Hi, we need a robotic lawn mower for private gardens of up to 1,500 m². Our customers don't want to bury a boundary wire, and they're tired of trimming the edges by hand afterwards. It should get round the whole lawn in two days of ten hours each and leave no more than 30 mm standing along a wall on one side. Cutting height has to be set from the phone, 25 to 50 mm at least. Expect 40% slopes and roots or edging stones up to 20 mm high. It lives outdoors all season and gets hosed down. Children will be around, so work to EN 50636-2-107: blades at rest within 2 s of a stop or a lift. A 30 N push on the front has to register as a touch.

Some things are fixed. The navigation kit comes from our electronics people: a 60 mm satellite antenna that needs open sky, two forward cameras 64 mm apart, and a computer board of 85 x 56 mm that gives off 8 W. Battery voltage is 21.6 V as on our other tools, and a charge must last 55 minutes at an average 140 W. The dock gives 32 V at 3.2 A through two sprung fingers, 44 mm apart and 100 mm above the ground, which reach 40 mm forward under the tail. Its floor is 700 x 500 mm, so the mower has to stay inside that. Keep it under 15 kg so one person can carry it.

We plan 30,000 a year and want it out of the door at 420 euros complete. We mould plastics and assemble; metal parts come from outside. Our largest press takes a part of 650 x 500 mm, and the assembly line does no soldering or crimping.

**Design reasoning**

**What the lawn asks of the wheels**

A 220 mm cut at 0.6 m/s covers 0.22 × 0.6 × 3,300 s = 436 m² in a 55-minute charge. A third off for overlap and turns leaves 290 m², so 1,500 m² takes just over five charges. With about 2.2 h on the dock after each, to put back the 5.9 Ah that 55 minutes take, that is some 16 h of the 20 allowed. One 220 mm disc is enough.

I take the mower at 13.6 kg, or 133 N. A 40% slope pulls back with 50 N, and rolling on grass adds about 12 N at a tenth of the weight. Two wheels of 120 mm radius then need 62 / 2 × 0.12 = 3.7 N m each. A 30 W brushless motor with a 60:1 planetary reducer gives 4.4 N m, 8 at peak, at 48 rpm. Four driven wheels would grip better, but two more gearmotors at 0.82 kg each use up the 1.4 kg left under 15 kg, and they work against the 420 euros. So the rear wheels drive and steer, and two free casters carry the nose.

The 20 mm stone sizes the casters. They carry about a third of the weight, 44 N. A 100 mm wheel needs 1.33 times its load to climb the stone, 59 N, and the drives push with 2 × 4.4 / 0.12 = 73 N. A 70 mm wheel would need 93 N, more than the whole weight on the drive wheels.

Each wheel's 12 mm shaft runs in two sealed bearings in its own housing. At 44 N a wheel, 29.5 mm outside the outer bearing, bending there is 8 MPa. Even the whole 133 N sideways at the tread would give only 94 MPa, and 303 steel yields at about 240.

**Reaching the wall from a 700 x 500 footprint**

The main disc sits between axle and casters, 172 mm ahead of the axle, where its blade tips clear the swinging casters by about 10 mm. It can't reach past the wheels, so a second, small disc trims the edge. The basket round its blades is 114 mm long and 110 wide. Hung ahead of the nose, it would make the mower 739 mm long; hung outside the wheel, 532 wide. In front of the right drive wheel it fits, and the width is 448.

The small blades reach to 11 mm inside the module's outermost face. Their guard is a closed basket with 4 mm slots, which let grass in upright and keep fingers out. This disc has a fixed height of 53 mm, which saves a second lift.

**Blades that rise over a bump**

A knob would be cheaper, but the height is set from the phone. A stepper with a Tr8x2 screw therefore moves a carriage on two 8 mm rods, between stops at 20 and 60 mm. It lifts 14 N of deck and a few newtons of carriage and bellows, and is rated for 50. The screw locks itself, so there is no brake.

A freely turning skid plate hangs 8.4 mm under the blades. At the 25 mm setting it runs 16.6 mm above the ground, so a 20 mm root would strike a rigid deck. The deck can slide up another 20 mm, on two pins with ball bushings. An upright rim would meet the root 3.4 mm below its top and get no lift from it, so the plate's rim slopes up by 3.8 mm over its last 7, and its edge passes 20.4 mm above the ground. Two springs carry 2 × 0.16 N/mm × 21 mm = 6.7 N of its weight, and the rest brings it down.

Three blades swing on each disc and fold back from a stone. The main motor drives its disc directly: 0.26 N m at 2,700 rpm, 74 W.

**One dry box with a moving hole in it**

The tub is one moulding of 587 x 358 mm, which the press allows. A chassis in two halves would need a stiff, sealed joint between axle and casters. The lid squeezes a 3 mm cord by a fifth under 17 screws.

The cutter's motor moves up and down through the floor. A sliding seal would have to drag less than the 7 N that lowers the deck, with grass on it. A silicone bellows doesn't rub. It moves 0.24 l of air over the range of cut, so the lid has a membrane vent.

The computer and the cutter's motor shed their heat through metal. A finned aluminium plate under the nose cools the computer: 8 W over 0.023 m² at 14 W/m²K, with the mower moving, is 25 K. The cutter's motor stands in a cast aluminium cup, estimated at 30 K over the air for 25 W; that needs a test. The antenna lies under the plastic roof, on a 90 mm ground board.

**Touched, lifted, stopped**

The bumper slides back 14 mm on two rods, each with a spring and a magnet at its tail. The springs ask 11 N in line with one rod and 22 N head-on before a switch opens, 3 mm in. The remaining 11 mm stop the mower from 0.3 m/s with 56 N of braking. From 0.6 m/s it would take over 220 N, so the controller slows it to 0.3 m/s when the cameras see an obstacle near.

When the nose is lifted, each caster drops 10 mm and its magnet leaves a switch. The stop button works two switches. All of these are closed at rest, so a broken lead reads as tripped.

**What is moulded and what is bought**

At 30,000 a year, moulds pay. Tub, lid and hatch are glass-filled polypropylene, stiff at a low price; the large outer covers are ASA, for sunlight. The drive housings and the motor cup are die-cast, because they hold bearings or shed heat. Heat sinks are sawn from extrusions. One stamped blade serves both discs, six to a mower. Motors, reducers, bearings, shaft seals and connectors are bought.

**Building it and getting back in**

Boards arrive soldered and leads made up. The leads from the covers and the edge motor end in M12 plugs on sealed sockets, so the tub is wired and shut before the covers go on. The order is: contacts, casters and drives; lift and cutter motor; computer and main board; lid; covers; bumper; disc, battery and wheels; edge module. The battery comes out through a hatch with four screws. The main blades' screws are undone through holes in the skid plate; the edge blades are reached after four guard screws.

**Against the brief**

- Lawn in two days: met on paper, about 16 h.
- No boundary wire: the kit has its places; navigation is to be tested. To the buyer: how hot may the computer board get? Its plate runs 25 K over the air on the move, and hotter at rest; if that is too much, the plate must grow.
- Strip at a wall: 11 mm by the layout, which leaves 19 for steering error; to be tested. A 16 mm strip between the two swaths is left to the next lane, and the edge stays at 53 mm whatever the main setting.
- Cutting height: met for the main disc, 25 to 60 mm; missed for the edge disc, which is fixed at 53. To the buyer: may it stay there? To follow, it needs a second lift and a float, since at 25 mm its guard would run 14 mm above the ground.
- Slope: torque met, 4.4 against 3.7 N m. Grip is to be tested; climbing nose first, 62 N of pull on at least 82 N of wheel load needs a coefficient of up to 0.75, and reversing uphill needs more. If the tyres don't hold that on wet grass, their lugs must change, and the controller must keep the mower from backing up steep slopes.
- 20 mm stones: push met, 73 against 59 N; grip to be tested. Below a setting of 28.4 mm a square stone meets the slope of the skid plate's rim, which rises 3.8 mm where 20 − 16.6 = 3.4 mm is needed at 25; whether the deck then rides up is to be tested. The phone offers no setting under 25 mm, as at the 20 mm stop the blades themselves run level with the stone's top.
- Weather and hosing: to be leak-tested.
- EN 50636-2-107 and 2 s to rest: missed for a lift at the tail; the rest is to be tested. The casters don't sense a lift at the tail; the tilt sensor on the main board has to. That sensor must let a 40% slope pass, so on the level the axle could rise nearly 120 mm unnoticed: each drive wheel needs a lift switch, and a sealed mount with some drop to work it. How far the drive drops, what guides it and how it stays sealed to the tub have to be worked out. The model has neither these mounts and switches nor a lift and float for the edge disc; the former must be in before release, and so must the latter unless the buyer lets the disc stay at 53 mm.
- 30 N touch: met head-on by the springs, 22 N; to be tested on the flanks.
- 55 minutes: met, 21.6 V × 8 Ah / 140 W = 1.23 h when new, and 55 minutes until the pack has aged to 74% of its charge. It has 4 Ah cells; 3 Ah ones would give 0.93 h and leave no reserve for ageing.
- Dock: met; the exposed plates run from 84 to 120 mm above the ground, 44 mm apart. They lie 28 mm in from the tail's edge, so fingers that reach 40 mm meet them with 12 to spare.
- Footprint: met, 625 x 448 mm on a floor of 700 x 500.
- Mass: 13.6 kg as drawn, against 15. Not settled yet: the lift mounts and switches for the drive wheels, and a second lift if the buyer wants one, must fit in the 1.4 kg left, and their mass has to be worked out.
- Press and line: met; the largest moulding is 587 x 358 mm, where the press takes 650 x 500, and soldering and crimping are done by the suppliers of boards and leads.
- 420 euros: not costed; parts, moulds and assembly must be priced before release. Two driven wheels, a fixed edge cutter and one blade type serve it.

design.py (build123d, millimetres) builds the pieces and their assembly, and ends with product, the parts list, where each made piece names the folder of its shop programs. Its other words: bodies: what moves as one, the first standing still; joins: how the copies of a body hold; joints: a tree, each at 0 in the pose drawn; after: joints that move first; holds_by: the pair that keeps a setting, or hand, or load; lifted: off the floor for this move; stops: copies that meet at the end of a range; couples: gears, screws, belts and cables; rolls: how it runs on the floor; springs: their two ends; cables: drawn only; order: each copy with the way it comes from, and how far; show: about six seconds of the product at work; along: threaded on before the wire is fixed; in_place: wound, tied or threaded where it sits; yearly: how many are made in a year; spec: the ratings, loads, sizes and flows of such a product; turn: leaves its place by turning; drives: what moves each axis; unit: two parts of one bought reducer or screw. Part 1 of 4:

FILE: design.py
"""X forward, y left, z up; the origin is on the floor under the rear axle."""

import math
from functools import cache

from build123d import *


# ---------------------------------------------------------------- sizes: axes
WHEEL_R, WHEEL_Y, TYRE_W = 120, 180.5, 45
CASTER_R, CASTER_W, TRAIL = 50, 52, 25
SWIVEL = (342, 96)  # a caster swings clear of the pressed bumper
DECK_X = 172  # the disc, which cuts 220 wide
CUT_LOW, CUT_HIGH, CUT_SET, FLOAT = 20, 60, 50, 20  # set height and float
EDGE_AT, EDGE_Z = (206, -176), 53
BUMP, BUMP_YAW, STOP_TRAVEL, CASTER_DROP = 14, 2, 6, 10

# ---------------------------------------------------------------- sizes: mouldings and screws
SKIN, WALL, HULL = 2.5, 3, 4  # walls of covers, of working parts and of the chassis
DRAFT, SLIGHT, SEAM = 1, 0.6, 0.7  # draft of walls, and of bosses and pins
BIG = dict(clear=4.6, pilot=3.45, boss=8.6)  # ST4.2 thread-forming screw
SMALL = dict(clear=3.2, pilot=2.4, boss=6.2)  # ST2.9 thread-forming screw
RIM_Z = 153  # top of the tub's apron

# ---------------------------------------------------------------- sizes: outer skin
# Outlines are corners (u, v, radius); those in plan give the left half, from tail to nose.
# Roof rows: x, height of the crown, its drop at ROOF_HALF, rise of the camera hood, y of the hood's shoulder and of its foot.
ROOF_HALF = 135
ROOF = [(-125, 262.5, 1, 0, 52, 74), (-75, 266, 4, 0, 52, 74), (-20, 268.5, 6.5, 0, 52, 74), (50, 269.5, 10, 0, 52, 74), (120, 267.5, 11.5, 0, 52, 74),
        (190, 263, 14.5, 0, 52, 74), (250, 255, 17.5, 0, 52, 72), (290, 247.5, 22, 0, 51, 69), (320, 240.5, 27, 1, 49, 66), (345, 232.5, 29, 6, 47, 64),
        (370, 223, 31, 14.5, 45, 62), (395, 212.5, 33, 24.5, 43, 62), (420, 201, 33, 36, 41, 64), (450, 187, 33, 49.5, 39, 68)]
COVER_PLAN = [(-100, 135, 6), (110, 135, 1200), (262, 120, 300), (345, 98, 120), (378, 80, 30), (393, 62, 20), (421, 43, 6), (425, 0, 200)]
COVER_POSTS = [(-78, 118, 240), (258, 99, 222)]  # x, y, height of the seat
COVER_PROPS = [(-50, 60), (44, 30), (150, 30)]  # carry a hand on the roof down to the lid
TRAY_PLAN, TRAY_Z = [(34, 43, 14), (150, 43, 300), (228, 31, 20)], 247
STOP_X, STOP_L, STOP_W, STOP_TOP = 62, 38, 72, 275
STOP_STEM, STOP_STEM_D, STOP_GUIDE, STOP_INSERT = 22, 7, (242.5, 266.5), (4, 5)  # y and size of the stems, foot and top of their guides, and their M3 inserts
STOP_SENSOR, STOP_MAGNET, YOKE_T = (118, 15), (5, 2), 2.2
KEYS = [(176, 0, 28), (207, 13, 12), (207, -13, 12)]  # x, y, diameter
DISPLAY_X, DISPLAY, DISPLAY_TOP, GLASS_Z = 135, (14, 30), 262.2, 264.2
KEYPAD_HOLES, KEYPAD_Z = [(108, 28), (190, 25)], TRAY_Z + 1
RAIN_AT, RAIN_PITCH, RAIN_Z = (86, -75), 10, 262.5

# Wheel arches in side view, at three distances from the middle
ARCH_FOOT = 120
ARCHES = {60: [(-155, 100, 0), (-151, 205, 60), (-103, 258.7, 20), (-10, 258.7, 600), (62, 255.7, 25), (144, 198, 14), (146, 100, 0)],
          137: [(-141, 100, 0), (-137, 208, 60), (-96, 258.7, 20), (-10, 258.7, 600), (62, 255.7, 25), (144, 198, 14), (146, 100, 0)],
          200: [(-128, 100, 0), (-124, 208, 60), (-82, 257.5, 20), (-10, 257.5, 600), (54, 254, 25), (136, 193, 14), (141, 100, 0)]}
ARCH_EDGE = {-170: [(174, 90, 0), (171, 195, 40), (164, 246, 0), (160, 270, 0)], 160: [(192, 90, 0), (187, 195, 40), (168, 246, 0), (159, 270, 0)]}
ARCH_OPENING = [(-88, 129, 8), (60, 129, 20), (80, 138, 20), (200, 138, 0)]
ARCH_POSTS = [(-110, 116, 224), (131, 143, 186)]
WELL_Y, WELL_Z = 133.5, 208

# Silver shell: its shoulder crease and the top of its wing, from the arch to the nose.
SHOULDER = [(100, 193, 195), (165, 192.5, 189), (230, 192, 181.5), (293, 190, 171), (345, 182, 162), (388, 161, 160), (420, 122, 160), (437, 80, 160), (444, 40, 160), (446, 0, 160)]
WING_TOP = [(100, 168, 235), (160, 161, 226), (220, 153, 216.5), (275, 141, 206.5), (322, 125, 196), (360, 103, 184), (386, 80, 176), (405, 55, 173), (416, 28, 172), (419, 0, 172)]
LEDGE = [(60, 241, 0), (204, 219.5, 900), (325, 196, 200), (388, 174, 60), (470, 169, 0)]
WING_PLAN = [(104, 129, 0), (160, 207, 0), (480, 207, 0)]
# Recessed upper panel rows: x, y and z of its foot, y and z of the foot of its bright bevel.
PANEL = [(40, 171, 208, 142, 253.5), (122, 166, 205, 139.5, 249.5), (193, 157, 200, 134, 242.5), (262, 144, 193, 126, 231.5), (330, 130, 184, 116, 215)]
BEVEL = (6, 3.5)
PANEL_END = [(278, 116, 233), (314, 125, 197), (305, 132, 199)]  # three points of the bevel at its front end
SHELL_HEM = [(52, 264, 0), (146.5, 198, 14), (149, 140, 30), (156, 116, 16), (296, 119.5, 14), (338, 157, 14), (480, 158, 0)]
SHELL_OPENING = [(20, 127, 0), (125, 126, 600), (262, 111, 60), (316, 112, 30), (366, 86, 60), (404, 44, 20), (407, 0, 100)]
SHELL_POSTS = [(176, 163, 190), (296, 156, 164), (380, 114, RIM_Z)]

# Visor cheek rows: x, y and z of its lower edge, y and z of its upper edge.
CHEEK = [(276, 134, 206, 114, 231.5), (310, 125, 199.2, 105, 223.4), (344, 111.5, 190.2, 94, 215), (368, 95, 181.8, 82, 208.5), (388, 76, 176.2, 63.5, 204.6), (412, 50, 173.4, 50, 204)]
GILLS, GILL_SIZE, GILL_LEAN = [(310, 211), (320, 207.5), (330, 204.5)], (20, 3.6), 52
CHEEK_POSTS = [(320, 93, 202), (370, 69, 186)]
FIN_SIDE = [(321, 220.6, 1), (323, 217.6, 1), (375, 202.2, 1), (375, 205.4, 1)]
FIN_PLAN = [(315, 60, 0), (315, 107, 0), (345, 104, 60), (377, 90, 0), (377, 60, 0)]
# Camera bezel in front view (y, z), and its face in plan.
BEZEL = [(44, 174.5, 8), (59, 202, 12), (38, 230.5, 8)]
BEZEL_PLAN = [(380, 70, 0), (408, 70, 0), (420, 42, 30), (423, 0, 250)]
BEZEL_BACK, LENS_X, LENS_Y, LENS_Z, LAMP_Z, LAMP = 386, 409, 32, 211, 188, (60, 6)
BEZEL_SCREWS = [(0, 220), (44, 195), (-44, 195)]

# Bumper outline in plan, and its section as (inset, z).
NOSE = [(275, 208.5), (330, 205), (365, 196), (397, 180), (424, 156), (446, 122), (460, 84), (468, 42), (470, 0)]
BUMPER_SECTION = [(19, 44), (1.2, 82.5), (0, 84.5), (0, 124.5), (26, 147)]
BUMPER_SIDE = [(291, 49.5, 0), (331, 50.5, 10), (368, 62, 20), (480, 64, 0), (480, 143.5, 0), (337, 141, 6), (312, 119.5, 6), (291, 118, 0)]
BUMPER_PIN = (78, 118)  # y, z
LIGHT_INSET, LIGHT_Z, LIGHT_FROM = 23, (144, 149), 331
LIGHT_SCREWS, LIGHT_FLANGE, STRIP, STRIP_INSET = [(356, 156), (424, 36)], 1.6, (3, 1.6), LIGHT_INSET + 6.5

# Edge housing and left sill: plan outlines at three heights, and what is kept of them.
POD_TOP, RAIL_END, SKIRT_BLEND = 114, 225, 5  # the rail wraps round the front corner, and ends that far from the middle
POD = {57: [(70, -207, 0), (112, -235, 12), (351, -235, 12), (351, -110, 0), (70, -110, 0)],
       99: [(86, -207, 0), (126.5, -234, 12), (350, -234, 12), (350, -110, 0), (86, -110, 0)],
       POD_TOP: [(106, -203, 0), (124, -215, 10), (333, -215, 7), (333, -110, 0), (106, -110, 0)]}
POD_KEEP = [(50, -209.5, 0), (50, -250, 0), (370, -250, 0), (370, -215.5, 0), (267, -215.5, 3), (267, -169, 6), (279, -157, 6), (279, -143, 6), (262, -119, 6), (136, -119, 6), (136, -209.5, 3)]
POD_SLOT = [(222, 50, 0), (231, 69, 5), (360, 69, 0), (360, 50, 0)]
RAIL_SIDE = [(205, 57.5, 0), (224, 57.5, 0), (230, 70, 6), (360, 70.5, 0), (360, 78.5, 0), (213, 79, 12)]
GUARD_Z = (42, 56)
GUARD_POSTS, GUARD_SEAT = [(143, -218), (143, -140), (272, -150), (310, -224)], 78
GUARD = [(150, -232, 6), (329, -232, 6), (329, -150, 0), (150, -150, 0)], [(142, -234, 6), (349, -234, 6), (349, -150, 0), (142, -150, 0)]  # at its foot and its brim
GUARD_FENCE = (148, 342, -231.6, -229.4)  # keeps fingers out of the slot: from x to x, outer and inner y
# The basket round the edge blades: slots of 4 mm (ISO 13857, children) run along the travel and up its front, so grass comes in upright and fingers don't
BASKET, BASKET_FLOOR, BASKET_BAR = (150, 264, -231, -120.5), 5, 70
SLOTS, SLOT_W, SLOT_PITCH, SLOT_RUNS = 16, 4, 6.4, [(155, 179), (182, 206), (209, 270)]
EDGE_WELL, WELL_DRAIN = (61, 47), (4, 16)
SIDE_POSTS, SIDE_RIBS = [(160, 170), (160, 131), (253, 168), (253, 134)], (170, 243)
SILL = {52: [(142, 209, 8), (268, 209, 2), (268, 110, 0), (142, 110, 0)],
        104: [(143, 208, 8), (267, 208, 2), (267, 110, 0), (143, 110, 0)],
        POD_TOP: [(150, 199, 6), (265, 199, 2), (265, 110, 0), (150, 110, 0)]}
SILL_KEEP = [(112, 120, 0), (260, 120, 6), (280, 150, 0), (280, 240, 0), (112, 240, 0)]  # clear of the caster

# Drive wheel, about its own axis; z = 0 is the middle of the tread and +z is outboard.
TREAD_R, TYRE_IN, RING_R, DISH_R, DISH_Z = 114, 104, 100, 62, 13
LUGS, LUG_W, LUG_PHASE = 15, 5.5, 12
SEAT_MOUTH, SEAT_FLOOR = 10.95, 10.89  # radii of the moulded seats of the 608 bearings, tight over their whole draft
TYRE_STUD, TYRE_STRETCH, TYRE_LIP, HUB_HEX = (2.5, 9, 4), 1.5, 3.5, 24  # height, width and length of the rim's studs
CROSS_R, CROSS_TURN, CROSS_SCREW_R, REFLECTOR_R, REFLECTOR, HUB_CAP_D = 84, 135, 46, 62, (17, 6), 27
CROSS_TOPS = (29.5, 26)  # the bar, and the arms across it
NOTCHES = 24

# ---------------------------------------------------------------- sizes: chassis
TUB_PLAN = [(-126, 98, 16), (232, 98, 30), (282, 50, 24), (400, 50, 14)]  # outside of the wall at the rim
LOW_FLOOR, HIGH_FLOOR = 70, 106  # undersides: below the drives, and over the deck
TUB_SIDE = [(-140, LOW_FLOOR, 0), (42, LOW_FLOOR, 8), (50, HIGH_FLOOR, 5), (420, HIGH_FLOOR, 0), (420, 200, 0), (-140, 200, 0)]
APRON_PLAN = [(-147, 54, 40), (-134, 129, 8), (112, 129, 6), (122, 152.5, 6), (141, 152.5, 4), (141, 134, 2), (149, 134, 2), (149, 179, 6), (330, 176, 100), (385, 154, 70), (416, 116, 90), (436, 60, 120), (440, 0, 200)]
SEAL_D, SEAL_Z, SEAL_LINE = 3, RIM_Z + 2.4, 0.8  # cord, the lid's seat, and the cord's offset from the wall
LID_SCREWS = [(-136, 45), (-94, 108), (-40, 108), (40, 108), (130, 108), (220, 108), (300, 60), (388, 60)]
NOSE_SCREW = (410, 0)  # holds the lid's low nose down on the seal
LID_TOP, LID_NOSE = 231, 163
LID_SIDE = [(-140, 140, 0), (420, 140, 0), (420, LID_NOSE, 0), (298, LID_NOSE, 10), (218, LID_TOP, 16), (-102, LID_TOP, 16), (-140, 196, 0)]
# Every lead from outside ends in an M12 plug on a sealed socket, so the tub is wired and shut before the covers go on.
LID_SOCKETS = {"keypad": (26, -48, LID_TOP, 0), "camera": (345, 0, LID_NOSE, 90), "switches": (316, -22, LID_NOSE, -90), "light": (316, 22, LID_NOSE, 180)}  # x, y, z, turn of the plug
EDGE_SOCKET, M12_HOLE, PLUG_OUTLET = (208, 131), 12.3, (12, 22)  # x and z in the right wall; the lead leaves a plug this far from its axis and from the panel
LEAD_WINDOW = (300, 114, 24, 18)  # in the apron: x, y and sizes
TRAY_LEADS_X, TRAY_SLOT, TRAY_BORES = 93, (7, 17), [(0, 0, 3), (0, -3.2, 1.2), (0, -5, 1.2)]  # the grommet under the key mat: x, y, diameter of each lead
VENT_AT, VENT_HOLE = (26, 48, LID_TOP), 25  # passes the air that the bellows moves
BAY_X, BAY, BAY_TOP, BATTERY = -73, (78, 140), 124, (74, 136, 50)
BATTERY_SOCKET, SOCKET_EARS, SOCKET_Z = (17, 13), 13, 133
HATCH_SCREWS, HATCH_RIBS, GASKET, GASKET_SQUEEZED = [(-100, 84), (-46, 84)], (-39, -13, 13, 39), 4, 2.7
CONTACT_AT, CONTACT, CONTACT_T, CONTACT_EYE, STUD_D = (22, 137), (60, 20), 1.5, 7, 5  # charging plates on the tail wall: y and z of their studs
THIN_NUT = 2.5  # holds a charging plate on the wall, so that its terminal is clamped between two nuts, with no plastic in the joint
BOARD_Z, BOARD_X, BOARD_HALF, BOARD_HOLES = 147, (-112, 70), 82, [(-102, 62), (-44, 62), (62, 72)]
PLUGS = {"battery": (-76, -72), "charge": (-76, 72), "right drive": (-6, -71), "left drive": (-6, 71), "edge motor": (21, -71), "blade motor": (21, 71), "lift": (62, 46),
         "computer": (62, -46), "home": (62, -22), "switches": (62, 20), "keypad": (-104, -29), "light": (-104, 28)}  # sockets on the main board
KEYPAD_PLUG, RAIN_PLUG, HALL_PLUG, ANTENNA_PLUG = (108, 0), (108, -15), -4, 10
MAT_POSTS = [(92, 30), (92, -30), (140, 30), (140, -30), (162, 14.5), (162, -14.5), (212, 0)]
MAT_PLAN, MAT_HOOD = [(85, 36.5, 4), (165, 36.5, 4), (220.5, 28.2, 4)], ([(86.5, 21, 4), (156, 21, 4)], 260.6)
CLIP_REACH, CLIP_TAB, CLIP_BORE, CLIP_POST, CUP_CLIP = 7.8, 1.5, 6, (84, 83, 178), (-13.5, 43, 108)
BRIDGE_AT = {"right drive": (-6, -28), "left drive": (-6, 28), "edge motor": (21, -28), "blade motor": (21, 28)}  # motor bridges, under the heat sink
BRIDGE_CHIP, GAP_PAD, GAP_SQUEEZED = (15.9, 11, 3.5), 1, 0.85
SINK_X, SINK, SINK_FOOT, SINK_FINS, SINK_SCREWS, NYLON_WASHER = 7.5, (74, 88, 26), 7, 11, 64, 0.5
GUSSETS, LID_RIBS = (-58, 62, 86, 146, 186, 226), ((10, 137), 74)
# A magnet holds each safety switch shut at rest, so a lost magnet or a broken lead reads as tripped.
# Stop: 20 mT at rest, open after 3.5 of its 6 mm. Bumper: 38 mT, open after 3 of 14. Lift: 55 mT, open after 7.5 of 10. Home: 39 mT at the lowest cut.
SWITCH, SWITCH_PITCH, LIFT_GAP, BUMPER_GAP = (32, 11, 4), 24, 3, 2
HALL, HALL_PITCH, HALL_SENSOR, HALL_Z = (16, 30), 22, 5.6, 117
HOME_AT, HOME_SCREW, HOME_MAGNET = (136, -51), (130.3, -49), 8
HALL_HOME = (HOME_AT[0], HOME_AT[1] - HALL_SENSOR, 90)
ANTENNA_X, ANTENNA_D, ANTENNA_BOLTS, ANTENNA_Z = -50, 90, 78, 208
COMPUTER_X, COMPUTER, COMPUTER_HOLES, COMPUTER_BLOCK = 340, (85, 56), (58, 49), 36
SPREADER, SPREADER_FINS, SPREADER_SEAL, SPREADER_TAP = (100, 70, 13), (-34, -15, -7.5, 0, 7.5, 15, 34), (70, 61, 8), (3, 8, 10.5)  # under the nose, in the open air: 8 W warm it by 25 K
SHEET, SHEET_CORNER = 2, 3
CAMERA_FOOT, CAMERA_SCREWS = 168.5, (371, 22)
BUMPER_SEAT, BUMPER_SPRING, BUMPER_SHOULDER, GUIDE_SCREW = 445, 28, 34, (405, 15)
BUMPER_ROD, ROD_THREAD, ROD_GROOVE, ROD_MAGNET, TOMMY = 152, 11, (7, 0.95), (6, 8), (3, 115)

# ---------------------------------------------------------------- sizes: drives and casters
# A drive is drawn about its axle; z = 0 is the pad on the tub's wall and +z is outboard.
PAD_Y, PAD_BOLTS, FLANGE, FLANGE_T = 110, 46, 56, 5
HOUSING_L, DRIVE_BEARING, DRIVE_BEARINGS_Z, SEAL_OD, PRELOAD_GAP = 52, (12, 24, 6), (2, 38), 22, 0.8
GEARMOTOR_D, REDUCER_L, MOTOR_L, REDUCER_BOLTS, RATIO = 42, 48, 44, 36, 60
WHEEL_WASHER = (21, 8.4, 4)  # DIN 7349; it squeezes the rim by 0.1 and then bears on the shaft's shoulder
HUB_SEAT, HUB_Z, FLATS, SHAFT_TAIL, SHAFT_THREAD, SHAFT_COLLAR = -8, 7, 10, 12, 16, 15  # the hub's two faces, in the wheel's z
TAIL_FLATS = FLATS - 0.05  # slip into the reducer's hollow output
BEARING_608, SPACER, SPACER_D, COLLAR, COLLAR_D = (8, 22, 7), 12, (12, 9), 8, (12, 7.91)
STEM_KNEE, STEM_SIDE, STEM_END, STEM_BEND, STEM_THREAD = 108, 35, -23.5, 12, 12.5
TOWER_Z, TOWER_D, STEM_BUSH, CASTER_CAP_D, CAP_GRIP = (132, 156), 17, (10, 15, 10), 22.6, 0.25  # bush: outside, flange, length
BUSH_OVERSIZE = 0.05  # of a free bush on its seat; its bore is drawn as fitted
TOWER_RIB, TOWER_RIB_TURN = (55, 3.2, 16), 30  # reach, thickness and depth of a tower's ribs, and their angle to the y axis
STEM_TOP, STEM_TAP, LIFT_MAGNET = TOWER_Z[1] + 1 + CASTER_DROP, (3, 8, 10.5), (10, 3)
LIFT_SWITCH_Z = STEM_TOP + 1 + LIFT_MAGNET[1] + LIFT_GAP
BUMPER_SWITCH = (BUMPER_SEAT - BUMPER_ROD, BUMPER_PIN[0], BUMPER_PIN[1] + 4 + BUMPER_GAP)

# ---------------------------------------------------------------- sizes: deck
# Deck heights count from the underside of the blades.
BLADE, BLADE_T, BLADE_EYE, BLADE_BEVEL = (35, 18), 0.6, 10, 20
PIVOT_R, EDGE_PIVOT_R, PAD_Z = 85, 25, 0.9
DISC_R, DISC_CROWN, HUB_BOLTS, HUB_TOP, SHAFT_FLAT = 94, 14, 40, 25, 3
SKID_BEARING_Z, SKID_Z, SKID_RIBS, RUB_R = 2, (-8.4, -5.6), 12, 56  # underside and top of the skid plate, inside its sloped rim
SKID_SLOPE = 88, 3.8, 2.6  # radius where the rim begins to slope up, and the rise of its underside and of its top: at a cut of 25 a 20 mm stone gets under it
SHIELD_Z, SHIELD_R, SHIELD_WINDOW, CUP_PAD = 23, 116, 58, 7
CUP_D, CUP_Z, CUP_WALL, MOTOR_BOLTS = 74, (25.5, 132), 2.5, 44
PIN_Y, CARRIAGE_Z, LUG_Z, LUG_TOP, INSERT_BORE = 60, 105, 120, 140, 5.9
LIFT_X, ROD_Y, SLEEVE, SLEEVE_BORE, BRIDGE_Z, LEAD, NEMA17 = 108, 36, 34, 8.1, 203, 2, 31
SLEEVE_SLOT = 1  # the right sleeve's bore is this much longer across the mower, so that heat and shrinkage can't jam the carriage between its rods
CARRIAGE_RIM, CARRIAGE_RIB, SPRING_WELL = 12, 2.2, 10.8  # height and thickness of its rim and ribs, and the room from a pin's axis to them
CUP_EAR, SPRING_SEAT = PIN_Y + 14, LUG_TOP - WALL
BUSHING, BUSHING_GRIP = (6, 12, 35), 0.04  # LM6LUU; its two rows of balls take the moment of a bump at the edge of the skid plate
PIN_SEAT, PIN_INSERT, PIN_BOSS = 106, 10, 12  # a pin's shoulder and its bushing rest here; length of its insert, and the boss round that
BUSHING_WELL, SPRING_SPIGOT = 12.4, (15.8, 3)  # room for a bushing's foot, and the ring round it that centres the spring
DECK_HOLE, DECK_COLLAR, CUFF, TIE_W, FOLDS, FOLD_R, CARRIAGE_HOLE = 79, 84, 6, 4.8, 7, (39.6, 48.2), 100
CUFF_Z = CUP_Z[1] - WALL - CUFF  # the bellows and its tie are pushed up against the cup's flange
EDGE_FACE, EDGE_BOLTS, EDGE_HUB = EDGE_Z + 19, 30, (6.5, 13)


# ---------------------------------------------------------------- outlines and plain bodies
SIDE = Plane(origin=(0, 0, 0), x_dir=(1, 0, 0), z_dir=(0, -1, 0))  # u = x, v = z, level = -y
FRONT = Plane.YZ  # u = y, v = z, level = x


def slope(degrees):
    return math.tan(math.radians(degrees))


def paired(places):
    """Each place (x, y, ...) and its twin on the right side."""
    return [(p[0], side * p[1], *p[2:]) for p in places for side in (1, -1)]


def whole(half):
    """A closed plan outline from its left half."""
    return [*half, *((u, -v, r) for u, v, r in half[::-1] if v)]


def facing(half):
    """A closed front view from its left half."""
    return [*half, *((-u, v, r) for u, v, r in half[::-1])]


def oblong(length, width, r, u=0, v=0):
    return [(u + a * length / 2, v + b * width / 2, r) for a, b in ((-1, -1), (1, -1), (1, 1), (-1, 1))]


def hexagon(flats):
    return [(flats / math.sqrt(3) * math.cos(k * math.pi / 3), flats / math.sqrt(3) * math.sin(k * math.pi / 3), 1) for k in range(6)]


def corners(points):
    """Each corner with its radius and the directions in which the outline arrives and leaves."""
    spots = [Vector(u, v) for u, v, _ in points]
    return [(p, points[k][2], (p - spots[k - 1]).normalized(), (spots[(k + 1) % len(spots)] - p).normalized()) for k, p in enumerate(spots)]


def grown(points, by):
    """The outline moved outward (inward if negative)."""
    way = math.copysign(1, sum(a[0] * b[1] - b[0] * a[1] for a, b in zip(points, [*points[1:], points[0]])))
    out = []
    for p, r, a, b in corners(points):
        q = p + Vector(a.Y + b.Y, -a.X - b.X) * (way * by / (1 + a.dot(b)))
        out.append((q.X, q.Y, r and max(r + by * math.copysign(1, way * a.cross(b).Z), 0.4)))
    return out


def outline(points, level=0, plane=Plane.XY):
    """A closed wire through the corners, each rounded by its radius."""
    runs = []
    for p, r, a, b in corners(points):
        half = math.radians(a.get_angle(b)) / 2
        runs.append([p - a * r * math.tan(half), p + (b - a).normalized() * r * (1 / math.cos(half) - 1), p + b * r * math.tan(half)] if r else [p])
    runs = [[plane.from_local_coords((p.X, p.Y, level)) for p in run] for run in runs]
    edges = []
    for run, after in zip(runs, [*runs[1:], runs[0]]):
        if len(run) > 1:
            edges.append(Edge.make_three_point_arc(*run))
        edges.append(Edge.make_line(run[-1], after[0]))
    return Wire(edges)


def stack(levels, plane=Plane.XY):
    """A solid ruled through (level, outline) pairs."""
    return Solid.make_loft([outline(points, level, plane) for level, points in levels], ruled=True)


def prism(points, start, end, plane=Plane.XY, draft=0):
    """The outline at start, drawn to end, narrowing by the draft on its way."""
    if draft:
        return stack([(start, points), (end, grown(points, -abs(end - start) * slope(draft)))], plane)
    return Solid.extrude(Face(outline(points, start, plane)), plane.z_dir * (end - start))


def across(points, half=260):
    """A side view drawn right across the mower."""
    return prism(points, -half, half, SIDE)


def peg(u, v, start, end, d, draft=SLIGHT, plane=Plane.XY):
    """A round boss or core pin, d across at start and narrowing by the draft toward end."""
    length = abs(end - start)
    base = Plane(plane.from_local_coords((u, v, start)), x_dir=plane.x_dir, z_dir=plane.z_dir * math.copysign(1, end - start))
    return Solid.make_cone(d / 2, d / 2 - length * slope(draft), length, base) if draft else Solid.make_cylinder(d / 2, length, base)


def section(points):
    """A half section (radius, z, corner radius) to be revolved about z."""
    return Face(outline([(*p, 0)[:3] for p in points], 0, SIDE))


def blind_thread(x, y, top, d, tapped, drilled):
    """An M3 hole from above: its thread."""
    r = d / 2 - 0.25
    return Solid.revolve(section([(0, 0), (d / 2, 0), (d / 2, -tapped), (r, -tapped), (r, r * slope(31) - drilled), (0, -drilled)]), 360, Axis.Z).translate((x, y, top))


def block(x, y, z):
    return Solid.make_box(x[1] - x[0], y[1] - y[0], z[1] - z[0], Plane((x[0], y[0], z[0])))


def moved_in(line, by):
    """An open line of (u, v) moved to its right."""
    spots, out = [Vector(*p) for p in line], []
    for k, p in enumerate(spots):
        a, b = ((spots[i + 1] - spots[i]).normalized() for i in (max(k - 1, 0), min(k, len(spots) - 2)))
        q = p + Vector(a.Y + b.Y, -a.X - b.X) * (by / (1 + a.dot(b)))
        out.append((q.X, q.Y))
    return out


def horseshoe(half):
    """A smooth line round the nose through the points of its left half, closed straight across the back."""
    points = [Vector(*p) for p in half] + [Vector(x, -y, z) for x, y, z in half[-2::-1]]
    return Wire([Edge.make_spline(points, parameters=list(range(len(points)))), Edge.make_line(points[-1], points[0])])


def hanging(posts, room, floor, screw=BIG):
    """Screw bosses that hang from a cover: the bosses, ended inside its wall, and their cored pilot holes."""
    bosses = [peg(x, y, z, z + 45, screw["boss"] - 0.6, -SLIGHT) & room for x, y, z in posts]
    return bosses, [peg(x, y, z, z + 45, screw["pilot"], SLIGHT) & floor for x, y, z in posts]


def chimney(x, y, foot, seat, under=HULL):
    """A hollow post, open below, whose screw goes up through its top: the post, and its bore and screw hole."""
    flare = 2 * (seat - foot) * slope(DRAFT)
    return peg(x, y, foot, seat, 14.4 + flare, DRAFT), [peg(x, y, foot - under, seat - HULL, 9.6 + flare, DRAFT), peg(x, y, seat - HULL, seat, BIG["clear"], 0)]


def pedestal(x, y, foot, seat, screw, under=HULL):
    """A hollow post, open below, with a blind boss on top: its bodies, and its bore and pilot hole."""
    neck, flare = seat - 3.8 * screw["pilot"], 2 * (seat - foot) * slope(DRAFT)
    bodies = [peg(x, y, foot, neck, 11.5 + flare, DRAFT), peg(x, y, seat, neck, screw["boss"], -SLIGHT)]
    return bodies, [peg(x, y, foot - under, neck - 2.2, 7 + flare, DRAFT), peg(x, y, seat, neck, screw["pilot"], SLIGHT)]


# ---------------------------------------------------------------- roof
@cache
def roof(depth):
    """All that lies more than depth under the roof's surface."""
    wires = []
    for x, crown, drop, rise, shoulder, foot in ROOF:
        spots = [18, shoulder - 7, shoulder - 1, shoulder + 4, foot - 4, foot + 1, foot + 10, 105, 140, 175]
        half = [(y, crown - drop * (y / ROOF_HALF) ** 2 + rise * min(max((foot - y) / (foot - shoulder), 0), 1)) for y in spots]
        line = [Vector(x, y, z) for y, z in moved_in([*((-y, z) for y, z in half[::-1]), *half], depth)]
        knots = [0, 0, *range(len(line) - 1), len(line) - 2, len(line) - 2]
        base = [line[-1], Vector(x, line[-1].Y, 90), Vector(x, line[0].Y, 90), line[0]]
        wires.append(Wire([Edge.make_bspline(line, knots, 2), *(Edge.make_line(a, b) for a, b in zip(base, base[1:]))]))
    return Solid.make_loft(wires)


def tray(depth):
    """The well in the roof that holds the controls, out to depth inside its wall."""
    return prism(grown(whole(TRAY_PLAN), depth), 280, TRAY_Z - depth, draft=DRAFT)


def rain_cup(depth):
    return prism(oblong(26 + 2 * depth, 14 + 2 * depth, 6 + depth, *RAIN_AT), 275, RAIN_Z - depth, draft=3)


def rain_pins():
    return [(RAIN_AT[0] + side * RAIN_PITCH / 2, RAIN_AT[1]) for side in (-1, 1)]


def make_top_cover():
    bosses, pilots = hanging(paired(COVER_POSTS), roof(1), roof(1.9))
    floor = TRAY_Z - SKIN
    with BuildPart() as cover:
        add(roof(0) & prism(whole(COVER_PLAN), 180, 290))
        add(roof(SKIN) - tray(SKIN) - rain_cup(SKIN), mode=Mode.SUBTRACT)
        add([peg(x, y, LID_TOP + 0.2, 280, 7.5, -SLIGHT) & roof(1) for x, y in paired(COVER_PROPS)])
        add([(peg(x, y, LID_TOP, 280, 5, SLIGHT) & roof(2.2)) - tray(2.2) for x, y in paired(COVER_PROPS)], mode=Mode.SUBTRACT)
        add([tray(0), rain_cup(0)], mode=Mode.SUBTRACT)
        add(bosses)
        add([peg(STOP_X, y, TRAY_Z - 1, z, STOP_STEM_D + 5) for y in (STOP_STEM, -STOP_STEM) for z in STOP_GUIDE])  # stop button guides
        add([peg(x, y, TRAY_Z, KEYPAD_Z, 7, 5) for x, y in paired(KEYPAD_HOLES)])
        add(pilots, mode=Mode.SUBTRACT)
        add([peg(STOP_X, y, *STOP_GUIDE, STOP_STEM_D + 0.35, -SLIGHT) for y in (STOP_STEM, -STOP_STEM)], mode=Mode.SUBTRACT)
        add([peg(x, y, floor, KEYPAD_Z, SMALL["clear"], 0) for x, y in paired(KEYPAD_HOLES)], mode=Mode.SUBTRACT)
        add([peg(STOP_X - 14, 0, floor, TRAY_Z, 10, 0), prism(oblong(*TRAY_SLOT, 3.4, TRAY_LEADS_X), floor, TRAY_Z)], mode=Mode.SUBTRACT)  # drain, and a slot that the keypad's plug passes
        add([peg(x, y, RAIN_Z - SKIN, RAIN_Z, 3.2, 0) for x, y in rain_pins()], mode=Mode.SUBTRACT)
    return cover.part


def make_control_panel():
    posts = [(x, y, KEYPAD_Z + 1.6) for x, y in paired(KEYPAD_HOLES)]
    bosses, pilots = hanging(posts, roof(1.9), roof(2.5), SMALL)
    with BuildPart() as panel:
        add(roof(1) & prism(grown(whole(TRAY_PLAN), -1), 240, 280))
        add(roof(3.2), mode=Mode.SUBTRACT)
        add([*bosses, *(peg(x, y, KEYPAD_Z + 2.8, 280, 2.4, -SLIGHT) & roof(1.9) for x, y in MAT_POSTS)])  # the thin posts hold the key mat down
        add(pilots, mode=Mode.SUBTRACT)
        add(prism(oblong(STOP_L + 1.2, STOP_W + 1.2, 11.6, STOP_X), 255, 280), mode=Mode.SUBTRACT)
        add(prism(oblong(DISPLAY[0] + 6, DISPLAY[1] + 6, 2, DISPLAY_X), DISPLAY_TOP + 0.2, 280) & roof(1.9))  # rebate for the display's glass
        add([prism(oblong(DISPLAY[0] + by, DISPLAY[1] + by, 0.6, DISPLAY_X), z, 280) for by, z in ((-1, 255), (2.2, GLASS_Z))], mode=Mode.SUBTRACT)
        add([peg(x, y, 250, 280, d + 0.6, 0) for x, y, d in KEYS], mode=Mode.SUBTRACT)
    return panel.part


def make_key_mat():
    """A hood that keeps rain off the keypad board: its skirt presses on the tray, and it grips the display and the bosses. Three hollow keys stand over the switches."""
    base, foot, (hood, top) = KEYPAD_Z + 1.6, TRAY_Z - 0.4, MAT_HOOD
    with BuildPart() as mat:
        add([prism(whole(MAT_PLAN), foot, base + 1.2, draft=DRAFT), prism(whole(hood), base, top, draft=DRAFT)])
        add([peg(x, y, base, 280, d, DRAFT) & roof(0.2) for x, y, d in KEYS])
        add([prism(grown(whole(MAT_PLAN), -1.4), foot, base, draft=DRAFT), prism(grown(whole(hood), -1.2), base, top - 1.2, draft=DRAFT)], mode=Mode.SUBTRACT)
        add([peg(x, y, base, 280, d - 3, DRAFT) & roof(1.9) for x, y, d in KEYS], mode=Mode.SUBTRACT)
        add([peg(x, y, base + 1.8, 280, 2.6, -DRAFT) & roof(1) for x, y, d in KEYS])
        add([peg(x, y, base, base + 1.2, 5.3, 0) for x, y in paired(KEYPAD_HOLES)], mode=Mode.SUBTRACT)
        add(prism(oblong(DISPLAY[0] - 0.4, DISPLAY[1] - 0.4, 0, DISPLAY_X), top - 2, top), mode=Mode.SUBTRACT)
    return mat.part


def make_stop_button():
    skirt, brow, under = TRAY_Z + STOP_TRAVEL, STOP_TOP - 4, STOP_TOP - 2.2
    plan = oblong(STOP_L, STOP_W, 11, STOP_X)
    with BuildPart() as button:
        add(prism(plan, skirt, STOP_TOP, draft=DRAFT))
        fillet(button.faces().sort_by(Axis.Z)[-1].edges(), STOP_TOP - brow + 1.5)
        room = prism(grown(plan, -2.2), skirt, under, draft=DRAFT)
        add(room.fillet(3.3, room.faces().sort_by(Axis.Z)[-1].edges()), mode=Mode.SUBTRACT)
        add([peg(STOP_X, y, STOP_GUIDE[0], under, STOP_STEM_D, -SLIGHT) for y in (STOP_STEM, -STOP_STEM)])  # hollow stems
        add([peg(STOP_X, y, STOP_GUIDE[0], under, STOP_INSERT[0]) for y in (STOP_STEM, -STOP_STEM)], mode=Mode.SUBTRACT)
    return button.part


YOKE_Z, YOKE_TOP = STOP_GUIDE[0] - YOKE_T, TRAY_Z - SKIN - 0.3


def make_stop_yoke():
    """Ties the button's stems under the tray, and holds a magnet under each of the keypad board's two stop switches"""
    (x, y), (d, high), top = STOP_SENSOR, STOP_MAGNET, STOP_GUIDE[0]
    plan = whole([(STOP_X - 6, STOP_STEM + 6, 5), (STOP_X + 8, STOP_STEM + 6, 8), (STOP_X + 24, y + 4.5, 20), (x + 4.5, y + 4.5, 4), (x + 4.5, y - 4.5, 4), (STOP_X + 10, y - 4.5, 5)])
    with BuildPart() as yoke:
        add(prism(plan, YOKE_Z, top, draft=DRAFT))
        add([peg(u, v, top, YOKE_TOP, d + 3, DRAFT) for u, v in paired([STOP_SENSOR])])
        add([prism(oblong(x - STOP_X - 2, 1.6, 0, (x + STOP_X) / 2 - 2, v), top, YOKE_TOP - 0.3) for v in (y - 1.2, 1.2 - y)])
        add([peg(u, v, YOKE_TOP - high, YOKE_TOP, d + 0.1, 0) for u, v in paired([STOP_SENSOR])], mode=Mode.SUBTRACT)
        add([peg(STOP_X, v, YOKE_Z, top, SMALL["clear"], 0) for v in (STOP_STEM, -STOP_STEM)], mode=Mode.SUBTRACT)
    return yoke.part


# ---------------------------------------------------------------- rear body with the wheel arches
@cache
def cowl(depth):
    levels = [(side * y, grown(points, -depth)) for y, points in ARCHES.items() for side in (1, -1)]
    return stack(sorted(levels), SIDE)


def make_rear_body():
    bosses, pilots = hanging(paired(ARCH_POSTS), cowl(1), cowl(1.9))
    well = prism([(WELL_Y - 0.7, WELL_Z, 0), (WELL_Y + 0.7, WELL_Z, 0), (WELL_Y + 1.2, 262, 0), (WELL_Y - 1.2, 262, 0)], -150, 62, FRONT)
    well = well & across([(-150, WELL_Z - 1, 0), (54, WELL_Z - 1, 0), (61, 263, 0), (-150, 263, 0)]) & cowl(1)
    with BuildPart() as body:
        add(cowl(0) & stack([(x, facing(points)) for x, points in ARCH_EDGE.items()], FRONT))
        add([cowl(SKIN), block((-200, 200), (-250, 250), (50, ARCH_FOOT))], mode=Mode.SUBTRACT)
        add(prism(whole(ARCH_OPENING), 280, 110, draft=DRAFT), mode=Mode.SUBTRACT)
        add([*bosses, well, well.mirror(Plane.XZ)])
        add(pilots, mode=Mode.SUBTRACT)
    return body.part


# ---------------------------------------------------------------- silver shell
def wing_lines(depth):
    """Hem, shoulder crease and top of the wing, depth under its surface."""
    crease, top = [Vector(*p) for p in SHOULDER], [Vector(*p) for p in WING_TOP]
    lines = [], [], [], []
    for k, (c, t) in enumerate(zip(crease, top)):
        after = crease[k + 1] if k + 1 < len(crease) else Vector(crease[k - 1].X, -crease[k - 1].Y, crease[k - 1].Z)
        run = (after - crease[max(k - 1, 0)]).normalized()
        out = Vector(0, 0, 1).cross(run).normalized()
        up = (t - c).cross(run).normalized()
        hem = Vector(c.X, c.Y, 100) + out * (c.Z - 100) * slope(3)
        peak = t + (t - c) * 0.15 - up * depth
        for line, p in zip(lines, (hem - out * depth, c - (out + up) * (depth / (1 + out.dot(up))), peak, Vector(peak.X, peak.Y, 260))):
            line.append((p.X if k else SHOULDER[0][0], p.Y if k + 1 < len(crease) else 0, p.Z))
    return lines


@cache
def hull(depth):
    """The shell as one body, depth under its surface: the wing, and the recessed panel above it."""
    wing = Solid.make_loft([horseshoe(line) for line in wing_lines(depth)], ruled=True)
    wing = wing & across(grown([*LEDGE, (470, 60, 0), (60, 60, 0)], -depth)) & prism(grown(whole(WING_PLAN), -depth), 90, 270, draft=DRAFT)
    sections = [(x, facing([(y0, 150, 0), (y0 - 0.5, z0, 0), (y1, z1, 0), (y1 - BEVEL[0], z1 + BEVEL[1], 0)])) for x, y0, z0, y1, z1 in PANEL]
    upper = Solid.make_loft([outline(grown(points, -depth), x, FRONT) for x, points in sections])
    a, b, c = (Vector(*p) for p in PANEL_END)
    bevel, end = (b - a).cross(c - a).normalized(), (b - a).cross(Vector(0, 1, 0)).normalized()
    for normal in (bevel, end):
        for side in (1, -1)[: 1 + (normal is bevel)]:
            spot = a - normal * depth
            upper = upper.split(Plane((spot.X, side * spot.Y, spot.Z), z_dir=(normal.X, side * normal.Y, normal.Z)), Keep.BOTTOM)
    return wing + upper


def under_hem(by=0):
    return across(grown([*SHELL_HEM, (480, 40, 0), (-20, 40, 0), (-20, 264, 0)], by))


def make_shell():
    bosses, pilots = hanging(paired(SHELL_POSTS), hull(1), hull(1.9))
    with BuildPart() as shell:
        add(hull(0))
        add(hull(SKIN), mode=Mode.SUBTRACT)
        add(under_hem(), mode=Mode.SUBTRACT)
        add(prism(whole(SHELL_OPENING), 280, 150, draft=DRAFT), mode=Mode.SUBTRACT)
        add(bosses)
        add(pilots, mode=Mode.SUBTRACT)
    return shell.part


# ---------------------------------------------------------------- visor and camera bezel
@cache
def visor(depth):
    """All that lies behind the left cheek's face by more than depth, measured across."""
    wires = []
    for x, y0, z0, y1, z1 in CHEEK:
        lean = (y1 - y0) / (z1 - z0)
        wires.append(outline([(0, z0 - 30, 0), (y0 - 30 * lean - depth, z0 - 30, 0), (y1 + 30 * lean - depth, z1 + 30, 0), (0, z1 + 30, 0)], x, FRONT))
    return Solid.make_loft(wires)


def cheek_band():
    """What the cheek covers in side view, between the shell's ledge and the roof's edge; it narrows outward by the draft."""
    wires = []
    for y in (30, 150):
        low = [Vector(x, y, z0 + (y - y0 + 3) * slope(DRAFT)) for x, y0, z0, _, _ in CHEEK]
        high = [Vector(x, y, z1 - (y - y1 + 3) * slope(DRAFT)) for x, _, _, y1, z1 in CHEEK[::-1]]
        wires.append(Wire([Edge.make_spline(low), Edge.make_line(low[-1], high[0]), Edge.make_spline(high), Edge.make_line(high[-1], low[0])]))
    (xa, _, za), (xb, _, zb), _ = PANEL_END
    ends = [(xa - 10, za + 10, 0), (xb + 40, zb - 40, 0), (411, zb - 40, 0), (411, za + 10, 0)]
    return Solid.make_loft(wires, ruled=True) & prism(ends, -20, -160, SIDE, DRAFT)


def bezel_body(depth):
    return prism(grown(facing(BEZEL), -depth), BEZEL_BACK, 430, FRONT, DRAFT)


def make_left_cheek():
    gill = oblong(*GILL_SIZE, 1.5)
    with BuildPart() as cheek:
        add((visor(0) - visor(3)) & cheek_band())
        add(bezel_body(-SEAM), mode=Mode.SUBTRACT)
        for x, y, z in CHEEK_POSTS:  # screw tabs
            tab = stack([(-(y - 5), oblong(12, 2.4, 0, x, z + 1.3)), (-(y + 35), oblong(13, 3.2, 0, x, z + 1.3))], SIDE) & visor(1.5)
            add(tab - prism([(x - 1.8, y - 6, 0), (x + 1.8, y - 6, 0), (x + 1.6, y + 1.8, 1.5), (x - 1.6, y + 1.8, 1.5)], z - 2, z + 5))
        add([prism(gill, -150, -60, SIDE).rotate(Axis.Y, GILL_LEAN).translate((x, 0, z)) - visor(1.3) for x, z in GILLS], mode=Mode.SUBTRACT)
    return cheek.part


def make_right_cheek():
    with BuildPart() as cheek:
        mirror(make_left_cheek(), Plane.XZ)
    return cheek.part


def make_left_fin():
    with BuildPart() as fin:
        add(prism(FIN_SIDE, -75, -110, SIDE, 0.6))
        add(prism(FIN_PLAN, 190, 240), mode=Mode.INTERSECT)
        add(visor(-0.12), mode=Mode.SUBTRACT)
    return fin.part


def make_right_fin():
    with BuildPart() as fin:
        mirror(make_left_fin(), Plane.XZ)
    return fin.part


def make_bezel():
    back = LENS_X - SKIN
    with BuildPart() as bezel:
        add(bezel_body(0) & prism(whole(BEZEL_PLAN), 160, 240))
        add(prism(grown(facing(BEZEL), -SKIN), BEZEL_BACK, back, FRONT, DRAFT), mode=Mode.SUBTRACT)
        add(prism(grown(facing(BEZEL), -4), LENS_X, 430, FRONT, -4), mode=Mode.SUBTRACT)
        add(prism(oblong(2 * LENS_Y + 24, 24, 11.5, 0, LENS_Z - 1), LENS_X, LENS_X + 1.2, FRONT, 20))  # raised mask round the lenses
        add([peg(y, z, BEZEL_BACK, back, SMALL["boss"] - 0.4, -SLIGHT, FRONT) for y, z in BEZEL_SCREWS])
        add([peg(y, z, BEZEL_BACK, back, SMALL["pilot"], SLIGHT, FRONT) for y, z in BEZEL_SCREWS], mode=Mode.SUBTRACT)
        for y in (LENS_Y, -LENS_Y):
            add([peg(y, LENS_Z, back, LENS_X, 15, 0, FRONT), peg(y, LENS_Z, LENS_X, LENS_X + 2, 18.2, 0, FRONT)], mode=Mode.SUBTRACT)
        add(prism(oblong(LAMP[0] + 0.2, LAMP[1] + 0.2, 2.1, 0, LAMP_Z), back, LENS_X, FRONT), mode=Mode.SUBTRACT)
    return bezel.part


# ---------------------------------------------------------------- bumper and light guide
def nose_line(inset, z):
    half = moved_in([*NOSE, (NOSE[-2][0], -NOSE[-2][1])], inset)[:-1]
    return horseshoe([(x if k else NOSE[0][0], y if k + 1 < len(half) else 0, z) for k, (x, y) in enumerate(half)])


def nose(levels):
    """A body inside the bumper's outline, through (inset, z) levels."""
    return Solid.make_loft([nose_line(inset, z) for inset, z in levels], ruled=True)


@cache
def prow(depth):
    line = moved_in(BUMPER_SECTION if not depth else [BUMPER_SECTION[0], (0, BUMPER_SECTION[2][1]), *BUMPER_SECTION[3:]], depth)
    return nose([(line[0][0], 20), *line, (line[-1][0], 175)])


def make_bumper():
    y, z = BUMPER_PIN
    with BuildPart() as bumper:
        add(prow(0) & across(BUMPER_SIDE))
        add(prow(WALL), mode=Mode.SUBTRACT)
        add([peg(v, z, BUMPER_SEAT, 475, 15, -DRAFT, FRONT) & prow(1.2) for v in (y, -y)])  # spring seats
        add([peg(v, z, BUMPER_SEAT, 475, 6.9, 0, FRONT) & prow(2.3) for v in (y, -y)], mode=Mode.SUBTRACT)
    return bumper.part


def light_band(outer, inner, low, high):
    """A band round the nose between two insets from the bumper's outline."""
    return nose([(outer, low), (outer, high)]) - nose([(inner, low - 1), (inner, high + 1)])


def make_light_guide():
    """An opal wall, and behind it a rib that holds the LED strip facing it."""
    low, high = LIGHT_Z
    with BuildPart() as guide:
        add(nose([(LIGHT_INSET, low), (LIGHT_INSET + 0.1, high - 2.5), (LIGHT_INSET + 2, high)]))
        add([nose([(LIGHT_INSET + 2.2, low - 1), (LIGHT_INSET + 2.4, high - LIGHT_FLANGE)]), nose([(LIGHT_INSET + 12, low), (LIGHT_INSET + 12, high + 1)])], mode=Mode.SUBTRACT)
        add(light_band(STRIP_INSET, STRIP_INSET + 1.4, low + 0.3, high - 1))
        add(prism(oblong(200, 500, 0, LIGHT_FROM - 100), high + 1, low - 1, draft=2), mode=Mode.SUBTRACT)
        add([peg(x, y, high - 2.4, high, 20, 0) for x, y in paired(LIGHT_SCREWS)])  # screw ears
        add([peg(x, y, low, high, SMALL["clear"], 0) for x, y in paired(LIGHT_SCREWS)], mode=Mode.SUBTRACT)
    return guide.part


# ---------------------------------------------------------------- edge module and sill
def between(first, second, share):
    """The (level, outline) that lies that share of the way from one to the other."""
    return first[0] + share * (second[0] - first[0]), [tuple(a + share * (b - a) for a, b in zip(p, q)) for p, q in zip(first[1], second[1])]


def skirt(levels, depth):
    """A body through plan outlines by height, depth under its sides and top, and open below if it has depth. Its shoulder is blended."""
    (low, foot), (mid, waist), (top, brow) = levels.items()
    foot, waist, brow = (low - 20 * (depth != 0), grown(foot, 0.48 * (depth != 0) - depth)), (mid - 0.45 * depth, grown(waist, -depth)), (top - depth, grown(brow, -0.4 * depth))
    below, above = between(waist, foot, SKIRT_BLEND / (waist[0] - foot[0])), between(waist, brow, SKIRT_BLEND / 2 / (brow[0] - waist[0]))
    blend = Solid.make_loft([outline(points, z) for z, points in (below, between(waist, between(below, above, 0.5), 0.5), above)])
    return stack([foot, below]) + blend + stack([above, brow])


def edge_well(depth):
    """The motor's well; it is longer than the motor, and drains through a slot at each end."""
    return prism(grown(oblong(*EDGE_WELL, EDGE_WELL[1] / 2 - 0.5, *EDGE_AT), depth), POD_TOP + 5, EDGE_FACE - depth, draft=DRAFT)


def web(x, y, foot):
    """A thin wall that hangs from the roof of a side skirt; x and y are each a place or a span."""
    (x0, x1), (y0, y1) = (v if isinstance(v, tuple) else (v - 1.2, v + 1.2) for v in (x, y))
    return prism(oblong(x1 - x0, y1 - y0, 0, (x0 + x1) / 2, (y0 + y1) / 2), POD_TOP, foot, draft=SLIGHT)


def make_edge_housing():
    rear, front, _, inboard = BASKET
    posts = [chimney(x, -y, POD_TOP, RIM_Z - HULL, SKIN) for x, y in SIDE_POSTS]
    bosses, pilots = hanging([(x, y, GUARD_SEAT) for x, y in GUARD_POSTS], skirt(POD, 1), skirt(POD, 1.9))
    # Bulkheads shut the blades in above the guard; with the ribs they carry a lift at the outer wall to both rows of posts
    walls = [web(x, (-240, inboard + 0.2), GUARD_SEAT) for x in (rear + 0.6, front - 1.6)] + [web((rear - 0.6, front - 0.4), inboard - 1, GUARD_SEAT), web((front - 2, 345), -217.8, GUARD_SEAT)]
    walls += [web(x, (-240, inboard - 1), GUARD_SEAT + 12) for x in SIDE_RIBS]
    with BuildPart() as housing:
        add(skirt(POD, 0) & prism(POD_KEEP, min(POD) - 1, POD_TOP + 1, draft=SLIGHT))
        add([skirt(POD, SKIN) - edge_well(SKIN), edge_well(0)], mode=Mode.SUBTRACT)
        add(across(POD_SLOT), mode=Mode.SUBTRACT)
        add([*bosses, *(wall & skirt(POD, 1) for wall in walls), *(post for post, _ in posts)])
        add([*pilots, *(cut for _, cuts in posts for cut in cuts)], mode=Mode.SUBTRACT)
        add([prism(oblong(*WELL_DRAIN, 1.9, EDGE_AT[0] + u, EDGE_AT[1]), EDGE_FACE - SKIN, EDGE_FACE) for u in (25, -25)], mode=Mode.SUBTRACT)
        with Locations((*EDGE_AT, EDGE_FACE)):  # motor pilot and screws
            Hole(8.15, SKIN)
            with PolarLocations(EDGE_BOLTS / 2, 4, 45):
                Hole(1.7, SKIN)
    return housing.part

def make_edge_rail():
    with BuildPart() as rail:
        add(prism(RAIL_SIDE, RAIL_END, 245, SIDE, DRAFT))
        add(skirt(POD, -2.3), mode=Mode.INTERSECT)
        add(skirt(POD, -0.1), mode=Mode.SUBTRACT)
    return rail.part


def basket_room(by=0):
    """The inside of the guard's basket; its front wall is as deep as its floor."""
    rear, front, outboard, inboard = BASKET
    x, y = (rear + SKIN, front - BASKET_FLOOR), (GUARD_FENCE[3] + 0.4, inboard - SKIN)
    plan = oblong(x[1] - x[0], y[1] - y[0], 1.5, sum(x) / 2, sum(y) / 2)
    return prism(grown(plan, by), GUARD_Z[0] + BASKET_FLOOR - by, GUARD_SEAT + 1, draft=-SLIGHT)


def make_edge_guard():
    (low, high), (rear, front, outboard, inboard), (start, end, outer, inner) = GUARD_Z, BASKET, GUARD_FENCE
    with BuildPart() as guard:
        add(stack([(low, GUARD[0]), (high, GUARD[1])]))
        add(prism(oblong(end - start, 10, 0, (start + end) / 2, outer + 5), high, GUARD_SEAT, draft=SLIGHT))
        add(prism(oblong(300, 100, 0, EDGE_AT[0], inner + 50), low, GUARD_SEAT, draft=SLIGHT), mode=Mode.SUBTRACT)
        basket = prism([(rear, outboard, 5), (front, outboard, 0), (front, inboard, 0), (rear, inboard, 0)], low, GUARD_SEAT, draft=-SLIGHT)
        add(basket.chamfer(2.5, None, basket.edges().group_by(Axis.Z)[0].sort_by(Axis.X)[-1:]))
        ears = [oblong(16, 14, 4, x + 3 * math.copysign(1, EDGE_AT[0] - x), y) for x, y in GUARD_POSTS[:3]] + [oblong(14, 12, 2, *GUARD_POSTS[3])]
        add([prism(ear, GUARD_SEAT, GUARD_SEAT - HULL, draft=DRAFT) for ear in ears])
        add([basket_room(), *(peg(x, y, GUARD_SEAT - HULL, GUARD_SEAT, BIG["clear"], 0) for x, y in GUARD_POSTS)], mode=Mode.SUBTRACT)
        for (x0, x1), top in zip(SLOT_RUNS, (low + BASKET_FLOOR, low + BASKET_FLOOR, BASKET_BAR)):
            with Locations((0, EDGE_AT[1])), GridLocations(0, SLOT_PITCH, 1, SLOTS):
                add(prism(oblong(x1 - x0, SLOT_W, 0, (x0 + x1) / 2), low, top, draft=SLIGHT), mode=Mode.SUBTRACT)
    return guard.part


def make_sill():
    posts = [chimney(x, y, POD_TOP, RIM_Z - HULL, SKIN) for x, y in SIDE_POSTS]
    with BuildPart() as sill:
        add(skirt(SILL, 0) & prism(SILL_KEEP, 45, 120, draft=DRAFT))
        add(skirt(SILL, SKIN), mode=Mode.SUBTRACT)
        add([*(web(x, (123, 220), GUARD_SEAT + 12) & skirt(SILL, 1) for x in SIDE_RIBS), *(post for post, _ in posts)])
        add([cut for _, cuts in posts for cut in cuts], mode=Mode.SUBTRACT)
    return sill.part


# ---------------------------------------------------------------- drive wheel
def tyre_stud(play=0):
    """One of the studs on the rim's inboard edge, or its pocket in the tyre; they take the torque and keep the tyre from walking off"""
    (high, wide, length), start = TYRE_STUD, TYRE_LIP - TYRE_W / 2
    return prism(oblong(2 * high, wide + 2 * play, 0.6, TYRE_IN + play), start - play, start + length + play, draft=SLIGHT)


def make_tyre():
    side, bore = TYRE_W / 2, TYRE_IN - TYRE_STRETCH  # the bore is drawn as moulded; the rim stretches it
    with BuildPart() as tyre:
        revolve(section([(bore, -side), (TREAD_R - 0.4, -side, 1.5), (TREAD_R, 0), (TREAD_R - 0.4, side, 1.5), (RING_R, side), (RING_R, side - TYRE_LIP), (bore, side - TYRE_LIP)]), Axis.Z)
        lug = [(TREAD_R - 3, -LUG_W * 0.65, 0), (WHEEL_R - 0.02, -LUG_W * 0.36, 0.8), (WHEEL_R - 0.02, LUG_W * 0.36, 0.8), (TREAD_R - 3, LUG_W * 0.65, 0)]
        for way, turn in ((1, 0), (-1, 180 / LUGS)):
            with PolarLocations(0, LUGS, LUG_PHASE + turn):
                add(prism(lug, 0, way * (side - 0.5), draft=SLIGHT))
        with PolarLocations(0, LUGS):
            add(tyre_stud(0.05), mode=Mode.SUBTRACT)
    return tyre.part


def rim_face():
    """The rim's outboard surface from the barrel to the dish, as (radius, z)."""
    side = TYRE_W / 2
    return [(TYRE_IN, side - TYRE_LIP), (RING_R - 0.1, side - TYRE_LIP), (RING_R - 0.3, side), (DISH_R + 6, side - 2), (DISH_R, DISH_Z)]


def make_rim():
    side, back = TYRE_W / 2, DISH_Z - WALL
    with BuildPart() as rim:
        revolve(section([(0, HUB_Z), (HUB_CAP_D / 2, HUB_Z), (HUB_CAP_D / 2 + 0.2, DISH_Z), *rim_face()[::-1][:-1], (TYRE_IN - 0.1, side - TYRE_LIP), (TYRE_IN + 0.3, TYRE_LIP - side), (TYRE_IN - 2.5, TYRE_LIP - side),
                         (TYRE_IN - 3.3, side - 6.5), (RING_R - 3, side - 6.5), (RING_R - 3.2, side - 3), (DISH_R + 7.5, side - 4.8), (DISH_R + 1.4, back),
                         (HUB_CAP_D / 2 + 3, back), (HUB_CAP_D / 2 + 2.7, HUB_SEAT), (0, HUB_SEAT)]), Axis.Z)
        rib = [(8, HUB_SEAT + 2, 0), (17, HUB_SEAT + 2, 0), (TYRE_IN - 1.5, 2, 0), (TYRE_IN - 1.5, side - 5, 0), (RING_R - 2, side - 5, 0), (RING_R - 2, side - 1.5, 0), (DISH_R + 7, side - 3.4, 0), (DISH_R + 0.7, back + 1.5, 0), (15.2, back + 1.5, 0), (15.2, HUB_Z - 1.5, 0), (8, HUB_Z - 1.5, 0)]
        with PolarLocations(0, 12, 15):  # ribs
            add(prism(rib, -2, 2, SIDE) & prism([(-1.2, side, 0), (1.2, side, 0), (0.8, -side, 0), (-0.8, -side, 0)], 0, 120, FRONT))
        with PolarLocations(0, LUGS):
            add(tyre_stud())
        add([prism(hexagon(HUB_HEX + 0.1), HUB_Z - WALL, HUB_SEAT, draft=-SLIGHT), peg(0, 0, HUB_SEAT, HUB_Z, 12.3, 0)], mode=Mode.SUBTRACT)  # socket for the hub
        with Locations((0, 0, DISH_Z)), PolarLocations(CROSS_SCREW_R, 4):
            Hole(SMALL["clear"] / 2, WALL)
    return rim.part


@cache
def cross(depth):
    """The wheel cover as one body: a bar, two lower arms across it, and the disc behind them."""
    bar = whole([(-CROSS_R, 16.5, 5), (0, 22, 200), (CROSS_R, 16.5, 5)])
    arms = [(v, u, r) for u, v, r in whole([(-CROSS_R, 17, 5), (0, 27, 40), (CROSS_R, 17, 5)])]
    bodies = [stack([(5, grown(plan, 0.5 - depth)), (top - 1.5 - 0.6 * depth, grown(plan, -depth)), (top - depth, grown(plan, -1.5 - 0.6 * depth))]) for plan, top in zip((bar, arms), CROSS_TOPS)]
    return bodies[0] + bodies[1] + peg(0, 0, 5, DISH_Z + 2.2 - depth, 2 * DISH_R - 1 + 6 * (depth > 0), 0)


def rim_room(by=0):
    return Solid.revolve(section([(0, -20), (TYRE_IN, -20), *((r - 0.2 - by, z + 0.2 + by) for r, z in rim_face()[2:]), (0, DISH_Z + 0.2 + by)]), 360, Axis.Z)


def make_wheel_cross():
    top = CROSS_TOPS[0]
    posts = [(CROSS_SCREW_R * a, CROSS_SCREW_R * b, CROSS_TOPS[abs(b)] - 2) for a, b in ((1, 0), (-1, 0), (0, 1), (0, -1))]
    with BuildPart() as cover:
        add(cross(0))
        add([cross(2), rim_room()], mode=Mode.SUBTRACT)
        add([peg(x, y, DISH_Z, z, SMALL["boss"] - 0.4, -SLIGHT) for x, y, z in posts])  # bosses
        add([peg(x, y, DISH_Z, z + 0.4, SMALL["pilot"], SLIGHT) for x, y, z in posts], mode=Mode.SUBTRACT)
        add(peg(0, 0, top - 2, top - 3, HUB_CAP_D + 3.6, 0))
        add(peg(0, 0, top - 3, top, HUB_CAP_D, 0), mode=Mode.SUBTRACT)
        add([prism(oblong(REFLECTOR[0] + 0.2, REFLECTOR[1] + 0.2, 2.1, x), top - 0.7, top + 1) for x in (REFLECTOR_R, -REFLECTOR_R)], mode=Mode.SUBTRACT)
    return cover.part


def make_reflector():
    with BuildPart() as reflector:
        extrude(Face(outline(oblong(*REFLECTOR, 2))), 1.3)
        chamfer(reflector.faces().sort_by(Axis.Z)[-1].edges(), 0.5)
    return reflector.part


def cap(d):
    """A soft, domed cap that is pressed into a bore of d; z = 0 is the bore's mouth."""
    with BuildPart() as part:
        r = d / 2 + CAP_GRIP
        revolve(section([(0, 0.6), (r / 2, 0.6, 30), (r, -0.2), (r, -3), (r - 0.5, -5), (r - 1.5, -5), (r - 1.6, -1.5), (r / 2, -1), (0, -1)]), Axis.Z)
    return part.part


def make_hub_cap():
    return cap(HUB_CAP_D)
